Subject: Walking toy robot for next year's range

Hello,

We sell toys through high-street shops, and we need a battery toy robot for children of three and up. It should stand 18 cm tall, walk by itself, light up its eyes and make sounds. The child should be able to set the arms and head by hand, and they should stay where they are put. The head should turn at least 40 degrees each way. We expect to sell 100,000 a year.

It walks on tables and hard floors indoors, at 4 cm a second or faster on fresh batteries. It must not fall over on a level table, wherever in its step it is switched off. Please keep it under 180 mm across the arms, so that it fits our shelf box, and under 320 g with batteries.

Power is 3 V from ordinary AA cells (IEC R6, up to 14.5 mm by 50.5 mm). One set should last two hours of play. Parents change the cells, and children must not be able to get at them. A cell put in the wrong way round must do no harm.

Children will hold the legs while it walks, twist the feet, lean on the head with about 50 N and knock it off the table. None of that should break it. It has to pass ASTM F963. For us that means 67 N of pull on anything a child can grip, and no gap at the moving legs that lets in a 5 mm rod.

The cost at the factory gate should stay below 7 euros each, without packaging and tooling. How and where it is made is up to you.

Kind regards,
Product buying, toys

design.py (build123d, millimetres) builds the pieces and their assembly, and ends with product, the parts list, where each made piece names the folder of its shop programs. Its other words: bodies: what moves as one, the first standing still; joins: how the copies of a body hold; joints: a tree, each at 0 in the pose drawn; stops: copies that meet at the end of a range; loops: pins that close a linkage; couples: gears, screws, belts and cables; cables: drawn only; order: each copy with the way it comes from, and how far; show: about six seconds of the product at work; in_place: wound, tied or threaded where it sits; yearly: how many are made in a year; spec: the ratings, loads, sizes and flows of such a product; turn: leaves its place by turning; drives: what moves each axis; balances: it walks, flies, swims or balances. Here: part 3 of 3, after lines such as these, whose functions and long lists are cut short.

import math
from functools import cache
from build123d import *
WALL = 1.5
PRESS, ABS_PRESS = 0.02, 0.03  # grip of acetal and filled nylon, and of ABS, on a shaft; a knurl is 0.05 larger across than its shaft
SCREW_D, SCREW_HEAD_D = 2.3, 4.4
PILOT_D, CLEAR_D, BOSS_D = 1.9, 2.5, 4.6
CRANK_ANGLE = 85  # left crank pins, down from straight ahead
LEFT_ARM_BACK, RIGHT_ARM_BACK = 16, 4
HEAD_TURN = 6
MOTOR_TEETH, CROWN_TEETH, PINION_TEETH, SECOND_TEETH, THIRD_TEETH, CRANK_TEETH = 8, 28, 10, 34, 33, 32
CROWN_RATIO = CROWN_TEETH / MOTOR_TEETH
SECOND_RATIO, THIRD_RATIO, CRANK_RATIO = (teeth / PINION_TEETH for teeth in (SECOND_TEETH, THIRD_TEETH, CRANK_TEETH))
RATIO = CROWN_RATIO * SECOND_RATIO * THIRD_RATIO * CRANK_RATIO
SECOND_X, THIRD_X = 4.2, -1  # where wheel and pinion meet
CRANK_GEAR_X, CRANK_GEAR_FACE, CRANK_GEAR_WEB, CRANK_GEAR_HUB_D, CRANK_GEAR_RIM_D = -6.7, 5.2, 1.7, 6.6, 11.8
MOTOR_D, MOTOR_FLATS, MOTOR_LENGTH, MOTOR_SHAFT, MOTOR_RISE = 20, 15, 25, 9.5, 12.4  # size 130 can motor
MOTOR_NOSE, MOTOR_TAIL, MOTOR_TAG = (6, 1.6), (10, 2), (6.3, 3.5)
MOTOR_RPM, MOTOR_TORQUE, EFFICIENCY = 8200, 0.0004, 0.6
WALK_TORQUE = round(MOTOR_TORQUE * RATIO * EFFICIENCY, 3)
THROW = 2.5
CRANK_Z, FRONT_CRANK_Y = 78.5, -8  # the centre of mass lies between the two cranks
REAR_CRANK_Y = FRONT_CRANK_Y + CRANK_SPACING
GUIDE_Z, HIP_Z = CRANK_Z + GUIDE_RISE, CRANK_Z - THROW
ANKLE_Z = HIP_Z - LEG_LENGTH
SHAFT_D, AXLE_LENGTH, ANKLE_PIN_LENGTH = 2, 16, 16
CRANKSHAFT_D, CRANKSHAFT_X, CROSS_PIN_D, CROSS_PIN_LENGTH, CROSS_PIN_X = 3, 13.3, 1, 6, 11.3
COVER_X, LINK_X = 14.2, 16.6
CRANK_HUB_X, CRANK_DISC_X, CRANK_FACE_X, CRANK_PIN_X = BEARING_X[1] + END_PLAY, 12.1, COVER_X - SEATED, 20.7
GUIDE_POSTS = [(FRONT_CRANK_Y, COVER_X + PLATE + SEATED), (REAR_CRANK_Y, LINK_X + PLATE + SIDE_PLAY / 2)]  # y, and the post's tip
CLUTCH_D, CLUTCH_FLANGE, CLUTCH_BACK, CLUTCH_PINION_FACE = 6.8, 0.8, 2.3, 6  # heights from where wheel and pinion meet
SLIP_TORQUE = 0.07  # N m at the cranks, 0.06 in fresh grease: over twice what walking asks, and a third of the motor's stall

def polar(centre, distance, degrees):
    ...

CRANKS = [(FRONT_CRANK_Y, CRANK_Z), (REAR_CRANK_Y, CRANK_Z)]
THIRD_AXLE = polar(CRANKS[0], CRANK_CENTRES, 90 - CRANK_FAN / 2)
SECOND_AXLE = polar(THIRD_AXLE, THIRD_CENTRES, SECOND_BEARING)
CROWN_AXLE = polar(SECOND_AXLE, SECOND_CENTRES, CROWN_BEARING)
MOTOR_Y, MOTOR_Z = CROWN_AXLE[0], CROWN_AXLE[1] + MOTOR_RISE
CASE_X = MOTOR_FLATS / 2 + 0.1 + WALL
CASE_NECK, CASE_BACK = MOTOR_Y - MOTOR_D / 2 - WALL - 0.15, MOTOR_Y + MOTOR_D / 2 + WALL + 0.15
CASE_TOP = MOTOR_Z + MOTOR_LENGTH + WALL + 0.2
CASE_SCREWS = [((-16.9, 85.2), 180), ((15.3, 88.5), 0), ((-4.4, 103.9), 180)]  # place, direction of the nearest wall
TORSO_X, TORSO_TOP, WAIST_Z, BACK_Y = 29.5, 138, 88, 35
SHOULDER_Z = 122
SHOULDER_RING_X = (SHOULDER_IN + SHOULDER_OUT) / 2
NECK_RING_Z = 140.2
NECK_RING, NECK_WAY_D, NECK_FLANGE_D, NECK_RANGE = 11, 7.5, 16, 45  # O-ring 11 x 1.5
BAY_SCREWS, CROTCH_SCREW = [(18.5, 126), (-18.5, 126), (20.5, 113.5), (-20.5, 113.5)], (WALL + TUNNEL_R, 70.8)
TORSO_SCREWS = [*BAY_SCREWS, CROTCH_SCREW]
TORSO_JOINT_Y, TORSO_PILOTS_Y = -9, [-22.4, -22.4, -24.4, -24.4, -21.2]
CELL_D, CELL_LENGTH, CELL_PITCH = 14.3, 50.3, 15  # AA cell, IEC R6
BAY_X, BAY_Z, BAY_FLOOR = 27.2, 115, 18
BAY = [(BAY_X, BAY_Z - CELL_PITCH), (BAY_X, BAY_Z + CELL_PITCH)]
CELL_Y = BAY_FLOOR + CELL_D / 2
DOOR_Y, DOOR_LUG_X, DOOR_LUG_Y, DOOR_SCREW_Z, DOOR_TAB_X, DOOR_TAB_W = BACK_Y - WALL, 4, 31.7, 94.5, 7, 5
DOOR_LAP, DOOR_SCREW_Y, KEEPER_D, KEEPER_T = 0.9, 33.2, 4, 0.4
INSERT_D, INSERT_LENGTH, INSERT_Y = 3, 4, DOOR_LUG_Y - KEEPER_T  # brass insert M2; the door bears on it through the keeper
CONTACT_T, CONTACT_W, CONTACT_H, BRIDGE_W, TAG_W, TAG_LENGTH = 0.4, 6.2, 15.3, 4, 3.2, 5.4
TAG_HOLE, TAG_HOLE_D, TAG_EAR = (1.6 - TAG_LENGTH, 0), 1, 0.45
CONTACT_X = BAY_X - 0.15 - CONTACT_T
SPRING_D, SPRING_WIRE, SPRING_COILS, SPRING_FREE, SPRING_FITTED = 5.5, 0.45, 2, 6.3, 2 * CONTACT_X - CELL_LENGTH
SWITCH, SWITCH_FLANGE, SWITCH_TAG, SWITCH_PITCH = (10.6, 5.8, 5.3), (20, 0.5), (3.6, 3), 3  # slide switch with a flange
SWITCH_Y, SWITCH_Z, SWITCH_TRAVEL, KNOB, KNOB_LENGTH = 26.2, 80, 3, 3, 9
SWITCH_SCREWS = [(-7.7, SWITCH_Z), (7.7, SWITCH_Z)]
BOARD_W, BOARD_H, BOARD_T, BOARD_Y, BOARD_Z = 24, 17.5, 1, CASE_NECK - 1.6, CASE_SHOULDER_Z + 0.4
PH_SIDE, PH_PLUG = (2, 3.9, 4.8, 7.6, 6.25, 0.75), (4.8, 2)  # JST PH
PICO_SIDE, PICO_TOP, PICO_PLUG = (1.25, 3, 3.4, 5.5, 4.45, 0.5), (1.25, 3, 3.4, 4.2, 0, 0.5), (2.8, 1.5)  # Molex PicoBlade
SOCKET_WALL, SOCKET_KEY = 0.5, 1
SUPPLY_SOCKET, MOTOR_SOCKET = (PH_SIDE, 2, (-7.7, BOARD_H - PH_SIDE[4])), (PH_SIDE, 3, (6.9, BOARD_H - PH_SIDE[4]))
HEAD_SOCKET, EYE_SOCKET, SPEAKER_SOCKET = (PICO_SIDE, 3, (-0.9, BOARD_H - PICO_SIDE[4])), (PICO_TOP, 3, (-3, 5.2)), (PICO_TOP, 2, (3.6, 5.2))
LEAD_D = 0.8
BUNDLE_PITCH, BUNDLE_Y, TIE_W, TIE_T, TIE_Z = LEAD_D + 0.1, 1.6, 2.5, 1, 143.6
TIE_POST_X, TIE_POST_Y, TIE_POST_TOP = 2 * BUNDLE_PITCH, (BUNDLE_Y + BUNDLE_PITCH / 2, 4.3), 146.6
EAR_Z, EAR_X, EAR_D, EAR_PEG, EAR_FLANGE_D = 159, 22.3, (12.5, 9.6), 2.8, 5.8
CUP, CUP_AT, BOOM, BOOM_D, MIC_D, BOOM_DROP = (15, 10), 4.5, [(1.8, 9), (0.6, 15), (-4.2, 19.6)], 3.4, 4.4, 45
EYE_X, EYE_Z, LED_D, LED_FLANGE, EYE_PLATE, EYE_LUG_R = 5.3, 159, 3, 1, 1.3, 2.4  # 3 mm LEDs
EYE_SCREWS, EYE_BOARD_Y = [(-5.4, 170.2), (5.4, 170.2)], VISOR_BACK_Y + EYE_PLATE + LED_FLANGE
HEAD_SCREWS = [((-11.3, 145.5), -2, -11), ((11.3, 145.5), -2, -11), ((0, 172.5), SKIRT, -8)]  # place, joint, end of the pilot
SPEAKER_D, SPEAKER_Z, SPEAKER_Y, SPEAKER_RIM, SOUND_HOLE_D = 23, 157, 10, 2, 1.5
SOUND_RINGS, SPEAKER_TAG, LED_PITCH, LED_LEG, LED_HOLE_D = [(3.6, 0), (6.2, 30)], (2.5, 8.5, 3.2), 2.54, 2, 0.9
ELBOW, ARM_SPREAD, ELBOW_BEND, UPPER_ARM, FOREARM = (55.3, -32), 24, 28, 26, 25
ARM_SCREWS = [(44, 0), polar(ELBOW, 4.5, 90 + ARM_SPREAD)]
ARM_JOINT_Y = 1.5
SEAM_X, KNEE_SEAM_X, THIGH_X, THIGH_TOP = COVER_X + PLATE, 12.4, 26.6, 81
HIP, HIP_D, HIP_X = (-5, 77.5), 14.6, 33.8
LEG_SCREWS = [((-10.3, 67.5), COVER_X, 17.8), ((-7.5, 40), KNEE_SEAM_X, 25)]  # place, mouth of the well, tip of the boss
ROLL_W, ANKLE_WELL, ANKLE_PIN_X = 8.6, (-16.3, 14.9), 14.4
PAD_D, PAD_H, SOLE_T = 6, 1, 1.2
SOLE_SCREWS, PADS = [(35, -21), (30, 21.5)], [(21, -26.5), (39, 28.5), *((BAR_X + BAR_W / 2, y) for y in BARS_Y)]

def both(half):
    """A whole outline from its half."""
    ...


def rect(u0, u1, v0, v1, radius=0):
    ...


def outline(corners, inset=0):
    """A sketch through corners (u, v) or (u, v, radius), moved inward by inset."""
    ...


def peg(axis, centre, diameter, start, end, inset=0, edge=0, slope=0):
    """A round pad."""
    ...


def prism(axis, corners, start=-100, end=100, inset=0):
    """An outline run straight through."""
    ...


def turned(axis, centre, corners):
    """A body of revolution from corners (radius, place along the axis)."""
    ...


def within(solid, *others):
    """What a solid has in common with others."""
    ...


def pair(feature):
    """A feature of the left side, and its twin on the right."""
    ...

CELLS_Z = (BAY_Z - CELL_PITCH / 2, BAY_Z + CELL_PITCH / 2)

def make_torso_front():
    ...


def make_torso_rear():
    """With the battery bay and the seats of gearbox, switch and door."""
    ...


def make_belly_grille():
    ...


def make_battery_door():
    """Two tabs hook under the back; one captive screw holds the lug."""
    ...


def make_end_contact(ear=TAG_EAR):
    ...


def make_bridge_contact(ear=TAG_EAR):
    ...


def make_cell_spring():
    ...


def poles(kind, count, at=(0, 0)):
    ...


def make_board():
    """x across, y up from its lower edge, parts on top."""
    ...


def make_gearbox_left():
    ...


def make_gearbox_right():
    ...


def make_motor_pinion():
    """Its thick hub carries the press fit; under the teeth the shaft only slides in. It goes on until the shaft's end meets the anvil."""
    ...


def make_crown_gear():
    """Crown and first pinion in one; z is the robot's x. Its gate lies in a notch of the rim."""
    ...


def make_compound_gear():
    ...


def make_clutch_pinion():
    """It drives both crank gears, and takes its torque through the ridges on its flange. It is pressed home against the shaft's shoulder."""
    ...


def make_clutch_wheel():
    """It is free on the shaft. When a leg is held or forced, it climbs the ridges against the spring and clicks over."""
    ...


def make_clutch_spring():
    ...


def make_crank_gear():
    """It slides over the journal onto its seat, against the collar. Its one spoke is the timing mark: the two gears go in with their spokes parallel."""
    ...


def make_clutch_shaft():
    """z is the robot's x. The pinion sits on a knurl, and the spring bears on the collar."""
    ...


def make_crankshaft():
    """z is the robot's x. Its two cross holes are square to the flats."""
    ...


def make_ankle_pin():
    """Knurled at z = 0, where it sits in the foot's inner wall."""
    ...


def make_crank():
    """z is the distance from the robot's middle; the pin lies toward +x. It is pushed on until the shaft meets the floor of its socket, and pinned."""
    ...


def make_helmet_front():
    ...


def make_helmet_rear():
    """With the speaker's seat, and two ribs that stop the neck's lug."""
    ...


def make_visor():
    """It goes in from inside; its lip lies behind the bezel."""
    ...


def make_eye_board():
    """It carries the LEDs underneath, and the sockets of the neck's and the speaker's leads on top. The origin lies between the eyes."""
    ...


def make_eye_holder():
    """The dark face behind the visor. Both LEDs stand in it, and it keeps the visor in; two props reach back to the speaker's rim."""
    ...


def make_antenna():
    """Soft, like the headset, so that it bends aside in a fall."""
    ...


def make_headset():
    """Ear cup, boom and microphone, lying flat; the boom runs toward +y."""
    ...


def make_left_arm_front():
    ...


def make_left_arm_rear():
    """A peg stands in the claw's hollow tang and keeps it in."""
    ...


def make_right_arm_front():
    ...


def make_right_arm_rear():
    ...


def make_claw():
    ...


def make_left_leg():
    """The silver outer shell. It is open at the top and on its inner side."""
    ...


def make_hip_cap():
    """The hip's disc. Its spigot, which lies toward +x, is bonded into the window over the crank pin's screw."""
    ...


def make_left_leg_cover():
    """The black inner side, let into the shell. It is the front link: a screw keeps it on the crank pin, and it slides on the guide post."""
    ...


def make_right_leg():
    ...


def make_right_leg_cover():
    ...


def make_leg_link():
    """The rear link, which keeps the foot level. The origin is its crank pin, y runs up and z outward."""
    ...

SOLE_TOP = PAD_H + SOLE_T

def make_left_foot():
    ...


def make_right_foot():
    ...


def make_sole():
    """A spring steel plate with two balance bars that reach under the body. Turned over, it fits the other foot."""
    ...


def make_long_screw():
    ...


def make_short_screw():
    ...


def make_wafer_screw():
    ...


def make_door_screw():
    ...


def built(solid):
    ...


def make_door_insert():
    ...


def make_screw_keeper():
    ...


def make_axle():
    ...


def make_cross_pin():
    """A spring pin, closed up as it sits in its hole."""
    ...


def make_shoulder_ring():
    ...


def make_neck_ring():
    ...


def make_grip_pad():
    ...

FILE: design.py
def make_cell():
    can, nub = CELL_LENGTH - 1.2, 2.55
    return built(turned("z", (0, 0), [(0, 0), (CELL_D / 2, 0, 0.5), (CELL_D / 2, can, 0.5), (nub, can), (nub, CELL_LENGTH), (0, CELL_LENGTH)]))


def make_eye_led():
    with BuildPart() as part:
        add(turned("z", (0, 0), [(0, 0), (1.9, 0), (1.9, LED_FLANGE), (LED_D / 2, LED_FLANGE), (LED_D / 2, 5.2, 1.4), (0, 5.2)]))
        add([prism("z", rect(-0.25, 0.25, y - 0.25, y + 0.25), 0, -LED_LEG) for y in (LED_PITCH / 2, -LED_PITCH / 2)])
    return part.part


def make_speaker():
    """It faces +z."""
    rim = SPEAKER_D / 2
    with BuildPart() as part:
        cone, magnet = [(0, -0.8), (rim - 1.5, -0.8), (rim - 1.5, 0)], [(6, -SPEAKER_RIM - 0.5), (6, -4.5), (0, -4.5)]
        add(turned("z", (0, 0), [*cone, (rim, 0), (rim, -SPEAKER_RIM), *magnet]))
        x, y, depth = SPEAKER_TAG
        add(pair(prism("z", rect(x - 1, x + 1, y - 1, y + 1), -SPEAKER_RIM, -depth)))
    return part.part


def make_motor():
    """The can; its shaft points to +z."""
    with BuildPart() as part:
        add(within(peg("z", (0, 0), MOTOR_D, 0, -MOTOR_LENGTH), prism("z", rect(-MOTOR_FLATS / 2, MOTOR_FLATS / 2, -MOTOR_D, MOTOR_D))))
        add([peg("z", (0, 0), MOTOR_NOSE[0], 0, MOTOR_NOSE[1]), peg("z", (0, 0), MOTOR_TAIL[0], -MOTOR_LENGTH, -MOTOR_LENGTH - MOTOR_TAIL[1])])
        x, y = MOTOR_TAG
        add([prism("z", rect(x - 0.2, x + 0.2, at - 1, at + 1), -MOTOR_LENGTH, -MOTOR_LENGTH - 3.2) for at in (y, -y)])
        add(peg("z", (0, 0), SHAFT_D + 0.05, MOTOR_NOSE[1], -MOTOR_LENGTH), mode=Mode.SUBTRACT)
        add(peg("z", (0, 0), 13.4, -3, 3 - MOTOR_LENGTH), mode=Mode.SUBTRACT)
    return part.part


def make_motor_rotor():
    """Its shaft is knurled under the pinion's hub and drawn plain"""
    with BuildPart() as part:
        add(peg("z", (0, 0), SHAFT_D, 0.1 - MOTOR_LENGTH, MOTOR_SHAFT, edge=0.2))
        add(peg("z", (0, 0), 12.8, -3.1, 3.1 - MOTOR_LENGTH))
    return part.part


def make_cable_tie():
    """It straps the head's three leads to the post on the neck, and takes their pull."""
    front = BUNDLE_Y - BUNDLE_PITCH / 2
    loop = rect(-TIE_POST_X, TIE_POST_X, front, TIE_POST_Y[1], 0.4)
    with BuildPart() as part:
        with BuildSketch():
            add(outline(loop, -TIE_T))
            add(outline(rect(-2, 2, front - 4, front, 0.5)))
            add(outline(loop), mode=Mode.SUBTRACT)
        extrude(amount=TIE_W)
    return part.part


def make_switch():
    """The origin is the face of its flange; the knob points to +z and the three tags to +y."""
    (length, width, depth), (flange, sheet), (tag_depth, tag_length) = SWITCH, SWITCH_FLANGE, SWITCH_TAG
    reach = (KNOB + SWITCH_TRAVEL) / 2
    with BuildPart() as part:
        add([prism("z", rect(-length / 2, length / 2, -width / 2, width / 2), 0, -depth), prism("z", rect(-flange / 2, flange / 2, -width / 2, width / 2, 1), 0, -sheet)])
        add([prism("z", rect(x - 0.2, x + 0.2, 0, width / 2 + tag_length), -tag_depth - 1, 1 - tag_depth) for x in (-SWITCH_PITCH, 0, SWITCH_PITCH)])
        add([prism("z", rect(-reach, reach, -KNOB / 2 - 0.05, KNOB / 2 + 0.05), 0, -1), prism("z", rect(-reach - 1.1, reach + 1.1, -2.25, 2.25), -sheet, -3.5),
             *(peg("z", (x, 0), CLEAR_D, 0, -sheet) for x, _ in SWITCH_SCREWS)], mode=Mode.SUBTRACT)
    return part.part


def make_switch_knob():
    with BuildPart() as part:
        add(prism("z", rect(-KNOB / 2, KNOB / 2, -KNOB / 2, KNOB / 2, 0.3), -1, KNOB_LENGTH))
        add(prism("z", rect(-KNOB / 2 - 1, KNOB / 2 + 1, -2.2, 2.2), -3.45, -SWITCH_FLANGE[1] - 0.05))
    return part.part


def plug_outline(kind, count):
    """A plug's section, with the rib that keys it."""
    x, y, key = ((count - 1) * kind[0] + kind[1]) / 2 - SOCKET_WALL, kind[2] / 2 - SOCKET_WALL, SOCKET_KEY / 2
    return both([(x, -y), (x, y), (key, y), (key, y + SOCKET_WALL)])


def socket(kind, count, plug):
    """The origin is the middle of its mouth, which faces +z. The pins leave toward -y if it lies on its side, else toward -z."""
    pitch, margin, thickness, depth, to_pins, hole = kind
    x, y, tail = ((count - 1) * pitch + margin) / 2, thickness / 2, BOARD_T + 0.8
    with BuildPart() as part:
        add(prism("z", rect(-x, x, -y, y), 0, -depth))
        add(prism("z", plug_outline(kind, count), 0, -plug[0]), mode=Mode.SUBTRACT)
        for u, _ in poles(kind, count):
            add(peg("y", (u, -to_pins), hole - 0.15, -y, -y - tail) if to_pins else peg("z", (u, 0), hole - 0.15, -depth, -depth - tail))
    return part.part


def plug(kind, count, lengths):
    """Its housing grips the socket; the locking pips and the crimped contacts inside are not drawn"""
    return built(prism("z", plug_outline(kind, count), -lengths[0], lengths[1], inset=-PRESS / 2))


def make_supply_socket():
    return socket(*SUPPLY_SOCKET[:2], PH_PLUG)


def make_motor_socket():
    return socket(*MOTOR_SOCKET[:2], PH_PLUG)


def make_head_socket():
    return socket(*HEAD_SOCKET[:2], PICO_PLUG)


def make_eye_socket():
    return socket(*EYE_SOCKET[:2], PICO_PLUG)


def make_speaker_socket():
    return socket(*SPEAKER_SOCKET[:2], PICO_PLUG)


def make_supply_plug():
    return plug(*SUPPLY_SOCKET[:2], PH_PLUG)


def make_motor_plug():
    return plug(*MOTOR_SOCKET[:2], PH_PLUG)


def make_head_plug():
    return plug(*HEAD_SOCKET[:2], PICO_PLUG)


def make_speaker_plug():
    return plug(*SPEAKER_SOCKET[:2], PICO_PLUG)


# ================================================================ places
def facing(axis, way, x, y, z):
    """A place whose z points along an axis of the robot."""
    turns = {("x", 1): Plane.YZ.location, ("x", -1): Plane.YZ.location * Rot(180, 0, 0), ("y", 1): Rot(-90, 0, 180), ("y", -1): Rot(90, 0, 0),
             ("z", 1): Rot(0, 0, 0), ("z", -1): Rot(180, 0, 0)}
    return Pos(x, y, z) * turns[axis, way]


def on_shaft(at, x, angle=0, way=1):
    """A wheel on a shaft across the robot, turned by angle from +y toward +z."""
    return facing("x", way, x, *at) * Rot(0, 0, way * angle)


def bearing(centre, other):
    return math.degrees(math.atan2(other[1] - centre[1], other[0] - centre[0]))


def meshed(centre, teeth, angle, other, other_teeth):
    """The angle of a wheel that meshes with a given one."""
    toward = bearing(centre, other)
    return toward + 180 + (180 - (angle - toward) * teeth) / other_teeth


SHAFT_ANGLE = 180 + CRANK_ANGLE
THIRD_ANGLE = meshed(CRANKS[0], CRANK_TEETH, SHAFT_ANGLE, THIRD_AXLE, PINION_TEETH)
SECOND_ANGLE = meshed(THIRD_AXLE, THIRD_TEETH, THIRD_ANGLE, SECOND_AXLE, PINION_TEETH)
CROWN_ANGLE = meshed(SECOND_AXLE, SECOND_TEETH, SECOND_ANGLE, CROWN_AXLE, PINION_TEETH)
MOTOR_PINION_ANGLE = (CROWN_ANGLE - 90 - 180 / CROWN_TEETH) * CROWN_RATIO


def leg_place(side, crank_y=FRONT_CRANK_Y):
    """Where a leg hangs: on its crank pin, pointing at its guide post."""
    y, z = polar((crank_y, CRANK_Z), side * THROW, SHAFT_ANGLE)
    return Pos(0, y, z) * Rot(-math.degrees(math.atan2(crank_y - y, GUIDE_Z - z)), 0, 0) * Pos(0, -crank_y, -HIP_Z)


def foot_place(side):
    ankle = (leg_place(side) * Pos(0, FRONT_CRANK_Y, ANKLE_Z)).position
    return Pos(0, ankle.Y - FRONT_CRANK_Y, ankle.Z - ANKLE_Z)


def arm_place(side):
    return Pos(0, 0, SHOULDER_Z) * Rot(LEFT_ARM_BACK if side > 0 else RIGHT_ARM_BACK, 0, 0)


def claw_place(side):
    return arm_place(side) * Pos(side * ELBOW[0], 0, ELBOW[1]) * Rot(0, -side * ARM_SPREAD, 0) * Rot(90 - ELBOW_BEND, 0, 0)


def hip_cap_place(side):
    return leg_place(side) * on_shaft(HIP, side * THIGH_X, bearing(HIP, (FRONT_CRANK_Y, HIP_Z)), side)


def mouth(board, kind, count, at):
    """Where a socket and its plug stand on a board."""
    _, _, thickness, depth, to_pins, _ = kind
    return board * Pos(*at, BOARD_T) * (Pos(0, to_pins, thickness / 2) * Rot(-90, 0, 180) if to_pins else Pos(0, 0, depth))


def point(place, x, y, z):
    return list((place * Pos(x, y, z)).position)


SIDES = {"left": 1, "right": -1}
HEAD = Rot(0, 0, HEAD_TURN)
MOTOR = facing("z", -1, 0, MOTOR_Y, MOTOR_Z)
BOARD, EYE_BOARD = facing("y", -1, 0, BOARD_Y, BOARD_Z), HEAD * facing("y", 1, 0, EYE_BOARD_Y, EYE_Z)
SUPPLY_MOUTH, MOTOR_MOUTH, HEAD_MOUTH = (mouth(BOARD, *each) for each in (SUPPLY_SOCKET, MOTOR_SOCKET, HEAD_SOCKET))
EYE_MOUTH, SPEAKER_MOUTH = (mouth(EYE_BOARD, *each) for each in (EYE_SOCKET, SPEAKER_SOCKET))
SPEAKER = HEAD * facing("y", 1, 0, SPEAKER_Y, SPEAKER_Z) * Rot(0, 0, -90)
SWITCH_PLACE = facing("y", 1, 0, SWITCH_Y, SWITCH_Z)
SPRING_END = CONTACT_X - SPRING_FITTED

if __name__ == "__main__":
    long_screw, short_screw, wafer_screw = make_long_screw(), make_short_screw(), make_wafer_screw()
    crank_gear, crank, axle, crankshaft = make_crank_gear(), make_crank(), make_axle(), make_crankshaft()
    ankle_pin, leg_link, sole, grip_pad = make_ankle_pin(), make_leg_link(), make_sole(), make_grip_pad()
    claw, shoulder_ring, eye_led = make_claw(), make_shoulder_ring(), make_eye_led()
    cell, cell_spring, end_contact = make_cell(), make_cell_spring(), make_end_contact()
    hip_cap, head_plug, cross_pin = make_hip_cap(), make_head_plug(), make_cross_pin()
    assembly = Compound(children=[
        Location() * make_torso_rear(),  # Torso rear-1

        Location() * make_torso_front(),  # Torso front-1
        Location() * make_belly_grille(),  # Belly grille-1
        Location() * make_battery_door(),  # Battery door-1
        facing("y", 1, 0, DOOR_SCREW_Y, DOOR_SCREW_Z) * make_door_screw(),  # Door screw-1
        facing("y", 1, 0, INSERT_Y, DOOR_SCREW_Z) * make_door_insert(),  # Door insert-1
        facing("y", -1, 0, DOOR_LUG_Y, DOOR_SCREW_Z) * make_screw_keeper(),  # Screw keeper-1
        facing("x", 1, -CONTACT_X - CONTACT_T, BAY_FLOOR, CELLS_Z[0]) * end_contact,  # End contact-1
        facing("x", 1, -CONTACT_X - CONTACT_T, BAY_FLOOR, CELLS_Z[1]) * end_contact,  # End contact-2
        facing("x", 1, CONTACT_X, BAY_FLOOR, BAY_Z) * make_bridge_contact(),  # Bridge contact-1
        facing("x", 1, SPRING_END, CELL_Y, CELLS_Z[0]) * cell_spring,  # Cell spring-1
        facing("x", -1, -SPRING_END, CELL_Y, CELLS_Z[1]) * cell_spring,  # Cell spring-2
        facing("x", -1, SPRING_END, CELL_Y, CELLS_Z[0]) * cell,  # Cell-1
        facing("x", 1, -SPRING_END, CELL_Y, CELLS_Z[1]) * cell,  # Cell-2
        BOARD * make_board(),  # Board-1
        SUPPLY_MOUTH * make_supply_socket(),  # Supply socket-1
        SUPPLY_MOUTH * make_supply_plug(),  # Supply plug-1
        MOTOR_MOUTH * make_motor_socket(),  # Motor socket-1
        MOTOR_MOUTH * make_motor_plug(),  # Motor plug-1
        HEAD_MOUTH * make_head_socket(),  # Head socket-1
        HEAD_MOUTH * head_plug,  # Head plug-1
        SWITCH_PLACE * make_switch(),  # Switch-1
        SWITCH_PLACE * Pos(-SWITCH_TRAVEL / 2, 0, 0) * make_switch_knob(),  # Switch knob-1
        Location() * make_gearbox_right(),  # Gearbox right-1
        Location() * make_gearbox_left(),  # Gearbox left-1
        MOTOR * make_motor(),  # Motor-1
        MOTOR * make_motor_rotor(),  # Motor rotor-1
        Pos(0, MOTOR_Y, MOTOR_Z - MOTOR_SHAFT) * Rot(0, 0, -MOTOR_PINION_ANGLE) * make_motor_pinion(),  # Motor pinion-1
        on_shaft(CROWN_AXLE, 0, CROWN_ANGLE) * make_crown_gear(),  # Crown gear-1
        on_shaft(SECOND_AXLE, SECOND_X, SECOND_ANGLE) * make_compound_gear(),  # Compound gear-1
        on_shaft(THIRD_AXLE, THIRD_X, THIRD_ANGLE) * make_clutch_wheel(),  # Clutch wheel-1
        on_shaft(THIRD_AXLE, THIRD_X, THIRD_ANGLE) * make_clutch_pinion(),  # Clutch pinion-1
        on_shaft(THIRD_AXLE, THIRD_X + CLUTCH_BACK) * make_clutch_spring(),  # Clutch spring-1
        on_shaft(THIRD_AXLE, 0) * make_clutch_shaft(),  # Clutch shaft-1
        *[on_shaft(at, -AXLE_LENGTH / 2) * axle for at in (CROWN_AXLE, SECOND_AXLE)],  # Axle
        *[on_shaft(at, 0, SHAFT_ANGLE) * crankshaft for at in CRANKS],  # Crankshaft
        *[on_shaft(at, CRANK_GEAR_X, SHAFT_ANGLE) * crank_gear for at in CRANKS],  # Crank gear
        *[on_shaft(at, 0, SHAFT_ANGLE + 90 * (side - 1), side) * crank for at in CRANKS for side in (1, -1)],  # Crank
        *[on_shaft(at, side * CROSS_PIN_X, SHAFT_ANGLE) * facing("y", 1, 0, -CROSS_PIN_LENGTH / 2, 0) * cross_pin for at in CRANKS for side in (1, -1)],  # Cross pin
        leg_place(1) * make_left_leg(),  # Left leg-1
        leg_place(1) * make_left_leg_cover(),  # Left leg cover-1
        leg_place(-1) * make_right_leg(),  # Right leg-1
        leg_place(-1) * make_right_leg_cover(),  # Right leg cover-1
        *[hip_cap_place(side) * hip_cap for side in (1, -1)],  # Hip cap
        *[leg_place(side, REAR_CRANK_Y) * Pos(side * LINK_X, REAR_CRANK_Y, HIP_Z) * Rot(90, side * 90, 0) * leg_link for side in (1, -1)],  # Leg link
        foot_place(1) * make_left_foot(),  # Left foot-1
        foot_place(-1) * make_right_foot(),  # Right foot-1
        foot_place(1) * Pos(0, 0, PAD_H) * sole,  # Sole-1
        foot_place(-1) * Pos(0, 0, SOLE_TOP) * Rot(0, 180, 0) * sole,  # Sole-2
        *[foot_place(side) * facing("x", side, side * ANKLE_PIN_X, y, ANKLE_Z) * ankle_pin for side in (1, -1) for y, _ in CRANKS],  # Ankle pin
        *[foot_place(side) * Pos(side * x, y, PAD_H) * grip_pad for side in (1, -1) for x, y in PADS],  # Grip pad
        arm_place(1) * make_left_arm_front(),  # Left arm front-1
        arm_place(1) * make_left_arm_rear(),  # Left arm rear-1
        arm_place(-1) * make_right_arm_front(),  # Right arm front-1
        arm_place(-1) * make_right_arm_rear(),  # Right arm rear-1
        *[claw_place(side) * claw for side in (1, -1)],  # Claw
        *[facing("x", side, side * SHOULDER_RING_X, 0, SHOULDER_Z) * shoulder_ring for side in (1, -1)],  # Shoulder ring
        Pos(0, 0, NECK_RING_Z) * make_neck_ring(),  # Neck ring-1
        Pos(0, 0, TIE_Z) * make_cable_tie(),  # Cable tie-1
        HEAD * make_helmet_front(),  # Helmet front-1
        HEAD * make_helmet_rear(),  # Helmet rear-1
        HEAD * make_visor(),  # Visor-1
        HEAD * make_eye_holder(),  # Eye holder-1
        EYE_BOARD * make_eye_board(),  # Eye board-1
        *[HEAD * facing("y", -1, x, EYE_BOARD_Y, EYE_Z) * eye_led for x in (EYE_X, -EYE_X)],  # Eye LED
        EYE_MOUTH * make_eye_socket(),  # Eye socket-1
        EYE_MOUTH * head_plug,  # Head plug-2
        SPEAKER_MOUTH * make_speaker_socket(),  # Speaker socket-1
        SPEAKER_MOUTH * make_speaker_plug(),  # Speaker plug-1
        SPEAKER * make_speaker(),  # Speaker-1
        HEAD * Pos(EAR_X, 0, EAR_Z) * make_antenna(),  # Antenna-1
        HEAD * Pos(-EAR_X, 0, EAR_Z) * Rot(BOOM_DROP, 0, 180) * make_headset(),  # Headset-1
        *[facing("y", 1, x, TORSO_JOINT_Y + WALL, z) * long_screw for x, z in TORSO_SCREWS],  # Long screw
        *[facing("x", 1, CASE_X, *at) * long_screw for at, _ in CASE_SCREWS],  # Long screw
        *[leg_place(side) * facing("x", -side, side * (tip - WALL), *at) * long_screw for side in (1, -1) for at, _, tip in LEG_SCREWS],  # Long screw
        *[arm_place(side) * facing("y", 1, side * x, ARM_JOINT_Y + WALL, z) * long_screw for side in (1, -1) for x, z in ARM_SCREWS],  # Long screw
        *[HEAD * facing("y", 1, x, joint + WALL, z) * long_screw for (x, z), joint, _ in HEAD_SCREWS],  # Long screw
        *[facing("y", -1, x, SWITCH_Y - SWITCH_FLANGE[1], z) * short_screw for x, z in SWITCH_SCREWS],  # Short screw
        *[HEAD * facing("y", 1, x, EYE_BOARD_Y + BOARD_T, z) * short_screw for x, z in EYE_SCREWS],  # Short screw
        *[facing("x", side, side * x, y, GUIDE_Z) * wafer_screw for side in (1, -1) for y, x in GUIDE_POSTS],  # Wafer screw
        *[foot_place(side) * facing("z", -1, side * x, y, PAD_H) * wafer_screw for side in (1, -1) for x, y in SOLE_SCREWS],  # Wafer screw
        *[leg_place(side) * facing("x", side, side * CRANK_PIN_X, FRONT_CRANK_Y, HIP_Z) * wafer_screw for side in (1, -1)],  # Wafer screw
    ])


# ================================================================ product
SILVER, BLACK, IVORY = "#cfd1d5 paint", "black plastic", "white plastic"
X, Y, Z = [1, 0, 0], [0, 1, 0], [0, 0, 1]


def against(way):
    return [-value for value in way]


def heading(place, way):
    """A direction of a placed limb, in the robot's frame."""
    return list((place * Pos(*way)).position - place.position)


def copies(name, first, last):
    return [f"{name}-{number}" for number in range(first, last + 1)]


def put(names, way, travel):
    return {"put": [names] if isinstance(names, str) else names, "from": way, "travel": travel}


def made(names, material, finish, **more):
    return {name: {"folder": name.lower().replace(" ", "_"), "material": material, "finish": finish, **more} for name in names}


def connector(name, grams):
    return {"bought": name, "finish": IVORY, "material": "PA6", "grams": grams}


def hinge(name, on, moves, at, axis=X, **more):
    return {"name": name, "type": "hinge", "on": on, "moves": moves, "at": list(at), "axis": axis, **more}


def lead(colour, *stations):
    return {"d": LEAD_D, "finish": f"{colour} plastic", "through": [[body, list(at), list(way)] for body, at, way in stations]}


BEND = 2.9
OVER_CASE, BESIDE_CASE, LANE_Y = (CASE_TOP + TORSO_TOP - WALL) / 2, (-11.3, -12.6), 15.3
TAG_X, TAG_Y, UNDER_BAY, BETWEEN_WELLS = LEAD_D / 2 - CONTACT_X, BAY_FLOOR + TAG_HOLE[0], 95.3, 119
UP, DOWN, AHEAD = Z, against(Z), against(Y)


def in_torso(*stations):
    return [("torso", at, way) for at, way in stations]


def in_head(*stations):
    return [("head", point(HEAD, *at), heading(HEAD, way)) for at, way in stations]


def plug_ends(place, socket_size, lengths):
    """Where the leads leave a plug, from the robot's right to its left."""
    return sorted(point(place, x, 0, lengths[1]) for x, _ in poles(*socket_size[:2]))


def from_switch(tag_x, lane, y):
    """It rises from a tag, passes under the bay and comes up beside the gearbox."""
    return in_torso(((tag_x, y, SWITCH_Z + SWITCH[1] / 2 + SWITCH_TAG[1]), UP), ((tag_x, y, UNDER_BAY - BEND), UP),
                    ((tag_x - BEND, y, UNDER_BAY), against(X)), ((lane + BEND, y, UNDER_BAY), against(X)), ((lane, y - BEND, UNDER_BAY), AHEAD),
                    ((lane, LANE_Y + BEND, UNDER_BAY), AHEAD), ((lane, LANE_Y, UNDER_BAY + BEND), UP), ((lane, LANE_Y, BETWEEN_WELLS - BEND), UP))


def to_supply_plug(lane, y, end):
    """It runs forward beside the motor and turns down into its plug."""
    z = end[2] + 2 * BEND
    return in_torso(((lane, y, z - BEND), UP), ((lane, y - BEND, z), AHEAD), ((lane, CASE_NECK + 1, z), AHEAD), (end, DOWN))


def over_case(end, x):
    """It rises from its plug and turns back over the gearbox."""
    return in_torso((end, UP), ((x, end[1], OVER_CASE - BEND), UP), ((x, end[1] + BEND, OVER_CASE), Y))


def motor_lead(colour, end, x, tag_y):
    return lead(colour, *over_case(end, x), *in_torso(((x, tag_y, OVER_CASE), Y)))


def head_lead(colour, start, lane, end):
    """It goes up the hollow neck and through the tie, and has the helmet's height to twist in."""
    x, y, z = point(HEAD.inverse(), *end)
    return lead(colour, *over_case(start, lane), *in_torso(((lane, BUNDLE_Y - BEND, OVER_CASE), Y), ((lane, BUNDLE_Y, OVER_CASE + BEND), UP),
                                                           ((lane, BUNDLE_Y, TIE_Z + TIE_W), UP)),
                *in_head(((x, y + BEND, z - BEND), UP), ((x, y, z), AHEAD)))


def speaker_lead(start, end):
    """It bends down behind its plug, and back to a tag."""
    (x, y, z), (tag_x, tag_y, tag_z) = point(HEAD.inverse(), *start), point(HEAD.inverse(), *end)
    return lead("yellow", *in_head(((x, y, z), Y), ((x - 2, y + BEND, z - 2), (-0.7, 0, -0.7)), ((tag_x, tag_y - LEAD_D / 2, tag_z), DOWN)))


SUPPLY_ENDS, MOTOR_ENDS = plug_ends(SUPPLY_MOUTH, SUPPLY_SOCKET, PH_PLUG), plug_ends(MOTOR_MOUTH, MOTOR_SOCKET, PH_PLUG)
HEAD_ENDS, EYE_ENDS = plug_ends(HEAD_MOUTH, HEAD_SOCKET, PICO_PLUG), plug_ends(EYE_MOUTH, EYE_SOCKET, PICO_PLUG)
SPEAKER_ENDS = plug_ends(SPEAKER_MOUTH, SPEAKER_SOCKET, PICO_PLUG)
SPEAKER_TAGS = [point(SPEAKER, side * SPEAKER_TAG[0], SPEAKER_TAG[1], -SPEAKER_TAG[2]) for side in (-1, 1)]
SWITCH_TAG_Y = SWITCH_Y - SWITCH_TAG[0]

bodies = {
    "torso": ["Torso rear-1"],
    "front crank": ["Crankshaft-1", "Crank gear-1", *copies("Crank", 1, 2), *copies("Cross pin", 1, 2), *copies("Wafer screw", 9, 10)],
    "rear crank": ["Crankshaft-2", "Crank gear-2", *copies("Crank", 3, 4), *copies("Cross pin", 3, 4)],
    # The clutch wheel turns against its pinion when it slips; walking, the two move as one body
    "third gear": ["Clutch shaft-1", "Clutch pinion-1", "Clutch wheel-1", "Clutch spring-1"],
    "second gear": ["Compound gear-1"],
    "crown gear": ["Crown gear-1"],
    "rotor": ["Motor rotor-1", "Motor pinion-1"],
    "head": ["Helmet front-1", "Helmet rear-1", "Visor-1", "Eye holder-1", "Eye board-1", *copies("Eye LED", 1, 2), "Eye socket-1", "Head plug-2",
             "Speaker socket-1", "Speaker plug-1", "Speaker-1", "Antenna-1", "Headset-1", *copies("Long screw", 17, 19), *copies("Short screw", 3, 4)],
    "switch knob": ["Switch knob-1"],
}
joints = [
    hinge("walk", "torso", "front crank", (0, *CRANKS[0])), hinge("rear crank", "torso", "rear crank", (0, *CRANKS[1])),
    hinge("third gear", "torso", "third gear", (0, *THIRD_AXLE)), hinge("second gear", "torso", "second gear", (0, *SECOND_AXLE)),
    hinge("crown gear", "torso", "crown gear", (0, *CROWN_AXLE)), hinge("rotor", "torso", "rotor", (0, MOTOR_Y, MOTOR_Z), Z),
    hinge("neck", "torso", "head", (0, 0, NECK_RING_Z), Z, range=[-NECK_RANGE - HEAD_TURN, NECK_RANGE - HEAD_TURN],
          holds_by=["Neck ring-1", "Helmet front-1"]),
    {"name": "switch", "type": "slide", "on": "torso", "moves": "switch knob", "at": point(SWITCH_PLACE, 0, 0, 0), "axis": against(X),
     "range": [0, SWITCH_TRAVEL], "holds_by": ["Switch knob-1", "Switch-1"]},
]
joins = [
    ["Belly grille-1", "Torso front-1", "glue"],
    ["Door insert-1", "Torso rear-1", "press"],  # it is pressed in hot, and the plastic flows into its knurl
    *([name, "Torso rear-1", "stake"] for name in ("End contact-1", "End contact-2", "Bridge contact-1")),
    ["Cell spring-1", "Bridge contact-1", "solder"], ["Cell spring-2", "End contact-2", "solder"],
    *([f"{name} socket-1", "Board-1", "solder"] for name in ("Supply", "Motor", "Head")),
    *([name, "Eye board-1", "solder"] for name in ("Eye socket-1", "Speaker socket-1", *copies("Eye LED", 1, 2))),
    *([f"{name} plug-1", f"{name} socket-1", "press"] for name in ("Supply", "Motor", "Head", "Speaker")), ["Head plug-2", "Eye socket-1", "press"],
    ["Motor pinion-1", "Motor rotor-1", "press"], ["Clutch pinion-1", "Clutch shaft-1", "press"],
    *([f"Crank gear-{k}", f"Crankshaft-{k}", "press"] for k in (1, 2)),
    *([f"Crank-{k}", f"Crankshaft-{(k + 1) // 2}", "press"] for k in range(1, 5)),
    *([f"Cross pin-{k}", f"Crankshaft-{(k + 1) // 2}", "press"] for k in range(1, 5)),
    ["Speaker-1", "Helmet rear-1", "glue"],
    ["Cable tie-1", "Torso rear-1", "tie"],
]
loops, limb_groups, hang_legs, lay_arms = [], [], [], []
for number, (hand, side) in enumerate(SIDES.items(), 1):
    name, outward, inward = hand.capitalize(), [side, 0, 0], [-side, 0, 0]
    leg_screws, arm_screws = copies("Long screw", 7 + 2 * number, 8 + 2 * number), copies("Long screw", 11 + 2 * number, 12 + 2 * number)
    pins, pads = copies("Ankle pin", 2 * number - 1, 2 * number), copies("Grip pad", 4 * number - 3, 4 * number)
    post_screws, sole_screws = copies("Wafer screw", 2 * number - 1, 2 * number), copies("Wafer screw", 3 + 2 * number, 4 + 2 * number)
    bodies |= {
        f"{hand} leg": [f"{name} leg-1", f"{name} leg cover-1", f"Hip cap-{number}", *leg_screws],
        f"{hand} link": [f"Leg link-{number}"],
        f"{hand} foot": [f"{name} foot-1", f"Sole-{number}", *pins, *pads, *sole_screws],
        f"{hand} arm": [f"{name} arm front-1", f"{name} arm rear-1", f"Claw-{number}", f"Shoulder ring-{number}", *arm_screws],
    }
    ankles = [point(foot_place(side), side * LINK_X, y, ANKLE_Z) for y, _ in CRANKS]
    for limb_name, crank_name, y in ((f"{hand} leg", "front crank", FRONT_CRANK_Y), (f"{hand} link", "rear crank", REAR_CRANK_Y)):
        joints.append(hinge(f"{limb_name} pin", crank_name, limb_name, point(leg_place(side, y), side * LINK_X, y, HIP_Z)))
        loops.append({"between": [limb_name, "torso"], "type": "slot", "along": heading(leg_place(side, y), Z),
                      "at": [side * LINK_X, y, GUIDE_Z], "axis": X})
    joints += [hinge(f"{hand} ankle", f"{hand} leg", f"{hand} foot", ankles[0]),
               hinge(f"{hand} shoulder", "torso", f"{hand} arm", (side * SHOULDER_RING_X, 0, SHOULDER_Z),
                     holds_by=[f"Shoulder ring-{number}", "Torso front-1"])]
    loops.append({"between": [f"{hand} link", f"{hand} foot"], "at": ankles[1], "axis": X})
    joins += [*([pin, f"{name} foot-1", "press"] for pin in pins), *([grip, f"Sole-{number}", "glue"] for grip in pads),
              [f"Hip cap-{number}", f"{name} leg-1", "glue"], [f"{name} arm front-1", f"{name} arm rear-1", "glue"]]
    behind = heading(arm_place(side), Y)
    limb_groups += [
        {"group": f"{hand} leg", "steps": [
            {"put": [f"{name} leg-1"]}, put(f"Leg link-{number}", inward, 15), put(f"{name} leg cover-1", inward, 20), put(leg_screws, inward, 25),
            put(f"{name} foot-1", against(Z), 15), put(pins, inward, 18),
            put(f"Sole-{number}", against(Z), 5), put(sole_screws, against(Z), 10), put(pads, against(Z), 5)]},
        {"group": f"{hand} arm", "steps": [
            {"put": [f"{name} arm front-1"]}, put(f"Claw-{number}", heading(claw_place(side), against(Z)), 25), put(f"{name} arm rear-1", behind, 35),
            put(arm_screws, behind, 20), put(f"Shoulder ring-{number}", inward, 6)]},
    ]
    hang_legs += [put(f"@{hand} leg", outward, 35), put(post_screws, outward, 10), put(f"Wafer screw-{8 + number}", outward, 15),
                  put(f"Hip cap-{number}", outward, 10)]
    lay_arms.append(put(f"@{hand} arm", against(Y), 30))

BEHIND_HEAD, ACROSS_THROW = heading(HEAD, Y), heading(on_shaft(CRANKS[0], 0, SHAFT_ANGLE), Y)
SWITCH_NAME = "slide switch SPDT with flange and detent, 3 A at 30 V DC"
product = {
    "name": "Walking toy robot",
    "yearly": 100000,
    "pieces": {
        **made(["Torso front", "Torso rear", "Battery door", "Helmet front", "Helmet rear", "Hip cap"], "ABS", SILVER),
        **made(["Antenna", "Headset"], "TPU", "#cfd1d5 plastic"),
        **made([f"{hand} {piece}" for hand in ("Left", "Right") for piece in ("arm front", "arm rear", "leg", "foot")], "ABS", SILVER),
        **made(["Claw", "Eye holder"], "ABS", BLACK),
        **made(["Belly grille"], "ABS", "dark grey plastic"),
        **made(["Visor"], "PC", "#1c4f8f clear plastic"),
        **made(["Motor pinion", "Crown gear", "Compound gear", "Clutch pinion", "Crank gear"], "acetal (POM)", IVORY),
        **made(["Clutch wheel"], "PA6", IVORY),
        **made(["Gearbox left", "Gearbox right", "Left leg cover", "Right leg cover", "Leg link"], "acetal (POM)", BLACK),
        **made(["Crank"], "PA6-GF30", BLACK),
        **made(["Crankshaft", "Clutch shaft"], "bolt steel 23MnB4", "nickel"),
        **made(["Ankle pin"], "cold-heading steel C10C", "nickel"),
        **made(["Sole"], "stainless spring steel 301", "stainless steel"),
        **made(["End contact", "Bridge contact"], "brass C260", "nickel", set=True),
        **made(["Cell spring", "Clutch spring"], "spring steel", "nickel"),
        **made(["Board", "Eye board"], "FR4", "green"),
        "Long screw": {"bought": "TAPPING 2.3x8"},
        "Short screw": {"bought": "TAPPING 2.3x6"},
        "Wafer screw": {"bought": "wafer-head tapping screw 2.3x6", "finish": "zinc steel", "material": "steel", "grams": 0.3,
                        "threads": [{"male": True, "d": SCREW_D, "pitch": -0.9, "from": [0, 0, 0], "to": [0, 0, -6]}]},
        "Door screw": {"bought": "ISO7045 M2x6"},
        "Door insert": {"bought": "INSERT M2x4"},
        "Screw keeper": {"bought": "retaining washer for M2 captive screw", "finish": IVORY, "material": "PA6", "grams": 0.01},
        "Axle": {"bought": "ISO2338 2x16"},
        "Cross pin": {"bought": "slotted spring pin ISO 8752 1x6", "finish": "black steel", "material": "spring steel", "grams": 0.02},
        "Shoulder ring": {"bought": "ORING 14x1.5"},
        "Neck ring": {"bought": "ORING 11x1.5"},
        "Cable tie": {"bought": "cable tie 2.5 x 100, cropped", "finish": IVORY, "material": "PA6", "grams": 0.1},
        "Grip pad": {"bought": "FOOT 6x1"},
        "Cell": {"bought": "CELL AA", "grams": 23},
        "Eye LED": {"bought": "red LED 3 mm 2 V 10 mA, legs cropped", "finish": "red plastic", "material": "epoxy", "grams": 0.15},
        "Speaker": {"bought": "speaker 23 mm 16 ohm 0.25 W", "finish": "zinc steel", "material": "steel", "grams": 3.5},
        "Motor": {"bought": "DC motor size 130 with knurled shaft, 3 V 1 W 8200 rpm", "finish": "zinc steel", "material": "steel", "grams": 11},
        "Motor rotor": {"bought": "DC motor size 130 with knurled shaft, 3 V 1 W 8200 rpm", "finish": "steel", "material": "steel", "grams": 6},
        "Switch": {"bought": SWITCH_NAME, "finish": "zinc steel", "material": "steel", "grams": 1.2},
        "Switch knob": {"bought": SWITCH_NAME, "finish": BLACK, "material": "acetal (POM)", "grams": 0.2},
        "Supply socket": connector("socket JST S2B-PH-K, 2 poles, 2 A", 0.15),
        "Supply plug": connector("plug JST PHR-2 with crimped contacts, 2 A", 0.1),
        "Motor socket": connector("socket JST S3B-PH-K, 3 poles, 2 A", 0.2),
        "Motor plug": connector("plug JST PHR-3 with crimped contacts, 2 A", 0.12),
        "Head socket": connector("socket Molex PicoBlade 53048-0310, 3 poles, 1 A", 0.08),
        "Eye socket": connector("socket Molex PicoBlade 53047-0310, 3 poles, 1 A", 0.07),
        "Head plug": connector("plug Molex PicoBlade 51021-0300 with crimped contacts, 1 A", 0.05),
        "Speaker socket": connector("socket Molex PicoBlade 53047-0210, 2 poles, 1 A", 0.05),
        "Speaker plug": connector("plug Molex PicoBlade 51021-0200 with crimped contacts, 1 A", 0.04),
    },
    "bodies": bodies,
    "joins": joins,
    "joints": joints,
    "loops": loops,
    "stops": [{"joint": "neck", "at": way * NECK_RANGE - HEAD_TURN, "between": ["Helmet rear-1", "Torso rear-1"]} for way in (-1, 1)]
    + [{"joint": "switch", "at": at, "between": ["Switch knob-1", "Switch-1"]} for at in (0, SWITCH_TRAVEL)],
    "couples": [
        {"follows": "third gear", "drive": "walk", "ratio": -CRANK_RATIO, "between": ["Clutch pinion-1", "Crank gear-1"]},
        {"follows": "rear crank", "drive": "third gear", "ratio": -1 / CRANK_RATIO, "between": ["Crank gear-2", "Clutch pinion-1"]},
        {"follows": "second gear", "drive": "third gear", "ratio": -THIRD_RATIO, "between": ["Compound gear-1", "Clutch wheel-1"]},
        {"follows": "crown gear", "drive": "second gear", "ratio": -SECOND_RATIO, "between": ["Crown gear-1", "Compound gear-1"]},
        {"follows": "rotor", "drive": "crown gear", "ratio": -CROWN_RATIO, "between": ["Motor pinion-1", "Crown gear-1"]},
    ],
    "drives": [{"joint": "walk", "by": ["Motor-1", "Motor rotor-1"], "rated": WALK_TORQUE, "peak": SLIP_TORQUE,
                "speed": round(MOTOR_RPM * 6 / RATIO)}],
    "balances": True,
    # One rail: 3 V from two AA cells in series; 0.45 A on average walking, 0.7 A while the clutch slips, 1.3 A for an instant at the start.
    # Leads 1 to 3 (28 AWG) bring it through the 3 A slide switch, which is the stop, to the supply plug (2 A) and the board's resettable
    # fuse, which holds 0.6 A and trips at 1.2 A, under the motor's stall.
    # Motor: straight on the fused rail; leads 4 and 5, on the outer poles of its plug (2 A). The board has its capacitor and its diode.
    # Head: leads 6 to 8, with a plug at each end, bring plus, the speaker's transistor and the chip's flash output to the eye board.
    # Eyes: on the eye board with a resistor each, 9 mA. Speaker: leads 9 and 10, 0.19 A. There is no sensor, brake or encoder.
    # No plug fits another's socket. Leads 6 to 8 are cut 15 longer than drawn and the speaker's 40, and lie in loops in the helmet
    "cables": [
        lead("red", *from_switch(-SWITCH_PITCH, BESIDE_CASE[1], SWITCH_TAG_Y - 0.5),
             *in_torso(((BESIDE_CASE[1] - BEND, LANE_Y, BETWEEN_WELLS), against(X)), ((TAG_X + BEND, TAG_Y, BETWEEN_WELLS), against(X)),
                       ((TAG_X, TAG_Y, BETWEEN_WELLS - BEND), DOWN), ((TAG_X, TAG_Y, CELLS_Z[0]), DOWN))),
        lead("red", *from_switch(0, BESIDE_CASE[0], SWITCH_TAG_Y + 0.5), *to_supply_plug(BESIDE_CASE[0], LANE_Y, SUPPLY_ENDS[1])),
        lead("black", *in_torso(((TAG_X, TAG_Y, CELLS_Z[1]), (0.9, 0, -0.44)), ((BAY_SCREWS[1][0], TAG_Y, BETWEEN_WELLS + 1.5), X),
                                ((BESIDE_CASE[1] - BEND, TAG_Y, BETWEEN_WELLS + 1.5), X)), *to_supply_plug(BESIDE_CASE[1], TAG_Y, SUPPLY_ENDS[0])),
        motor_lead("blue", MOTOR_ENDS[0], MOTOR_TAG[0] - 0.6, MOTOR_Y - MOTOR_TAG[1]),
        motor_lead("red", MOTOR_ENDS[2], MOTOR_TAG[0] + 0.6, MOTOR_Y + MOTOR_TAG[1]),
        *(head_lead(colour, start, k * BUNDLE_PITCH, end) for colour, start, k, end in zip(("orange", "grey", "red"), HEAD_ENDS, (-1, 0, 1), EYE_ENDS)),
        *(speaker_lead(start, end) for start, end in zip(SPEAKER_ENDS, SPEAKER_TAGS)),
    ],
    "order": [
        *({"group": f"crankshaft {k}", "steps": [{"put": [f"Crankshaft-{k}"]}, put(f"Crank gear-{k}", X, 22)]} for k in (1, 2)),
        {"group": "clutch", "steps": [{"put": ["Clutch shaft-1"]}, *(put(f"Clutch {piece}-1", against(X), 16) for piece in ("spring", "wheel", "pinion"))]},
        {"group": "motor", "steps": [{"put": ["Motor-1", "Motor rotor-1"]}, put("Motor pinion-1", against(Z), 9)]},
        {"group": "board", "steps": [{"put": ["Board-1"]}, put(["Supply socket-1", "Motor socket-1", "Head socket-1"], AHEAD, 5)]},
        *limb_groups,
        # Gears, the clutch's ridges, bearings, crank pins and slots are greased. The crank gears go in with their spokes parallel.
        # A crank can be pinned in two ways only: the two on the left point one way, and the two on the right the other.
        {"group": "drive", "steps": [
            {"put": ["Gearbox right-1"]}, put(copies("Axle", 1, 2), X, 20), put("@crankshaft 1", X, 25), put("@crankshaft 2", X, 25),
            put("@clutch", X, 20), put("@motor", X, 20), put("Crown gear-1", X, 20), put("Compound gear-1", X, 15), put("@board", X, 25),
            put("Gearbox left-1", X, 20), put(copies("Long screw", 6, 8), X, 12), put("Motor plug-1", Z, 15),
            put(["Crank-1", "Crank-3"], X, 12), put(["Crank-2", "Crank-4"], against(X), 12),
            put(copies("Cross pin", 1, 2), against(ACROSS_THROW), 10), put(copies("Cross pin", 3, 4), ACROSS_THROW, 10), *hang_legs]},
        {"group": "minus contact", "steps": [{"put": ["End contact-2"]}, put("Cell spring-2", X, 5)]},
        {"group": "bridge contact", "steps": [{"put": ["Bridge contact-1"]}, put("Cell spring-1", against(X), 5)]},
        {"group": "chest", "steps": [{"put": ["Torso front-1"]}, put("Belly grille-1", against(Y), 5)]},
        {"group": "eyes", "steps": [{"put": ["Eye board-1"]}, put(["Eye socket-1", "Speaker socket-1"], BEHIND_HEAD, 5),
                                    put(copies("Eye LED", 1, 2), against(BEHIND_HEAD), 5)]},
        {"group": "face", "steps": [
            {"put": ["Helmet front-1"]}, put("Visor-1", BEHIND_HEAD, 22), put("Eye holder-1", BEHIND_HEAD, 12), put("@eyes", BEHIND_HEAD, 20),
            put(copies("Short screw", 3, 4), BEHIND_HEAD, 12), put("Antenna-1", BEHIND_HEAD, 10),
            {"put": ["Headset-1"], "path": [heading(HEAD, (0, EAR_FLANGE_D / 2 + 0.2, 0)), heading(HEAD, (-15, 0, 0))]}]},
        {"group": "back of head", "steps": [{"put": ["Helmet rear-1"]}, put("Speaker-1", against(BEHIND_HEAD), 15)]},
        # The leads of switch and contacts are soldered in the bare rear shell; from there on all is plugged.
        {"put": ["Torso rear-1"]}, put("Door insert-1", Y, 10), put("End contact-1", Y, 25), put("@minus contact", Y, 25), put("@bridge contact", Y, 25),
        put(["Switch-1", "Switch knob-1"], AHEAD, 50), put(copies("Short screw", 1, 2), AHEAD, 40),
        put("@drive", AHEAD, 50), put(["Supply plug-1", "Head plug-1"], Z, 15), *lay_arms,
        put("@chest", AHEAD, 40), put(copies("Long screw", 1, 5), Y, 55), put("Neck ring-1", Z, 6), {"put": ["Cable tie-1"], "in_place": "tied"},
        put("@face", against(BEHIND_HEAD), 35), put(["Head plug-2", "Speaker plug-1"], BEHIND_HEAD, 10),
        put("@back of head", BEHIND_HEAD, 25), put(copies("Long screw", 17, 19), BEHIND_HEAD, 25),
        put(copies("Cell", 1, 2), Y, 20), put("Screw keeper-1", Y, 6),
        {"put": ["Battery door-1"], "turn": {"at": [0, DOOR_Y, BAY[1][1] + DOOR_LAP], "axis": X, "angle": 20}, "path": [[0, 1, -3], [0, 15, 0]]},
        put("Door screw-1", Y, 10),
    ],
    "show": [
        {"move": {"switch": SWITCH_TRAVEL}, "seconds": 0.3}, {"light": True, "seconds": 0.3},
        {"move": {"left shoulder": -80, "right shoulder": -45, "neck": -35}, "seconds": 0.9},
        {"move": {"walk": 1440}, "seconds": 3.8, "steady": True},
        {"move": {"left shoulder": 0, "right shoulder": 0, "neck": 25}, "seconds": 0.9},
    ],
    "spec": {
        "grams": 300,
        "size": [None, None, 180], "volts": 3, "watts": 1.5, "run_hours": 2,
        "loads": [{"joint": "walk", "newton_metres": SLIP_TORQUE},
                  {"on": "Helmet front-1", "newtons": 50, "way": against(Z)}],  # a child leans on the head
    },
}
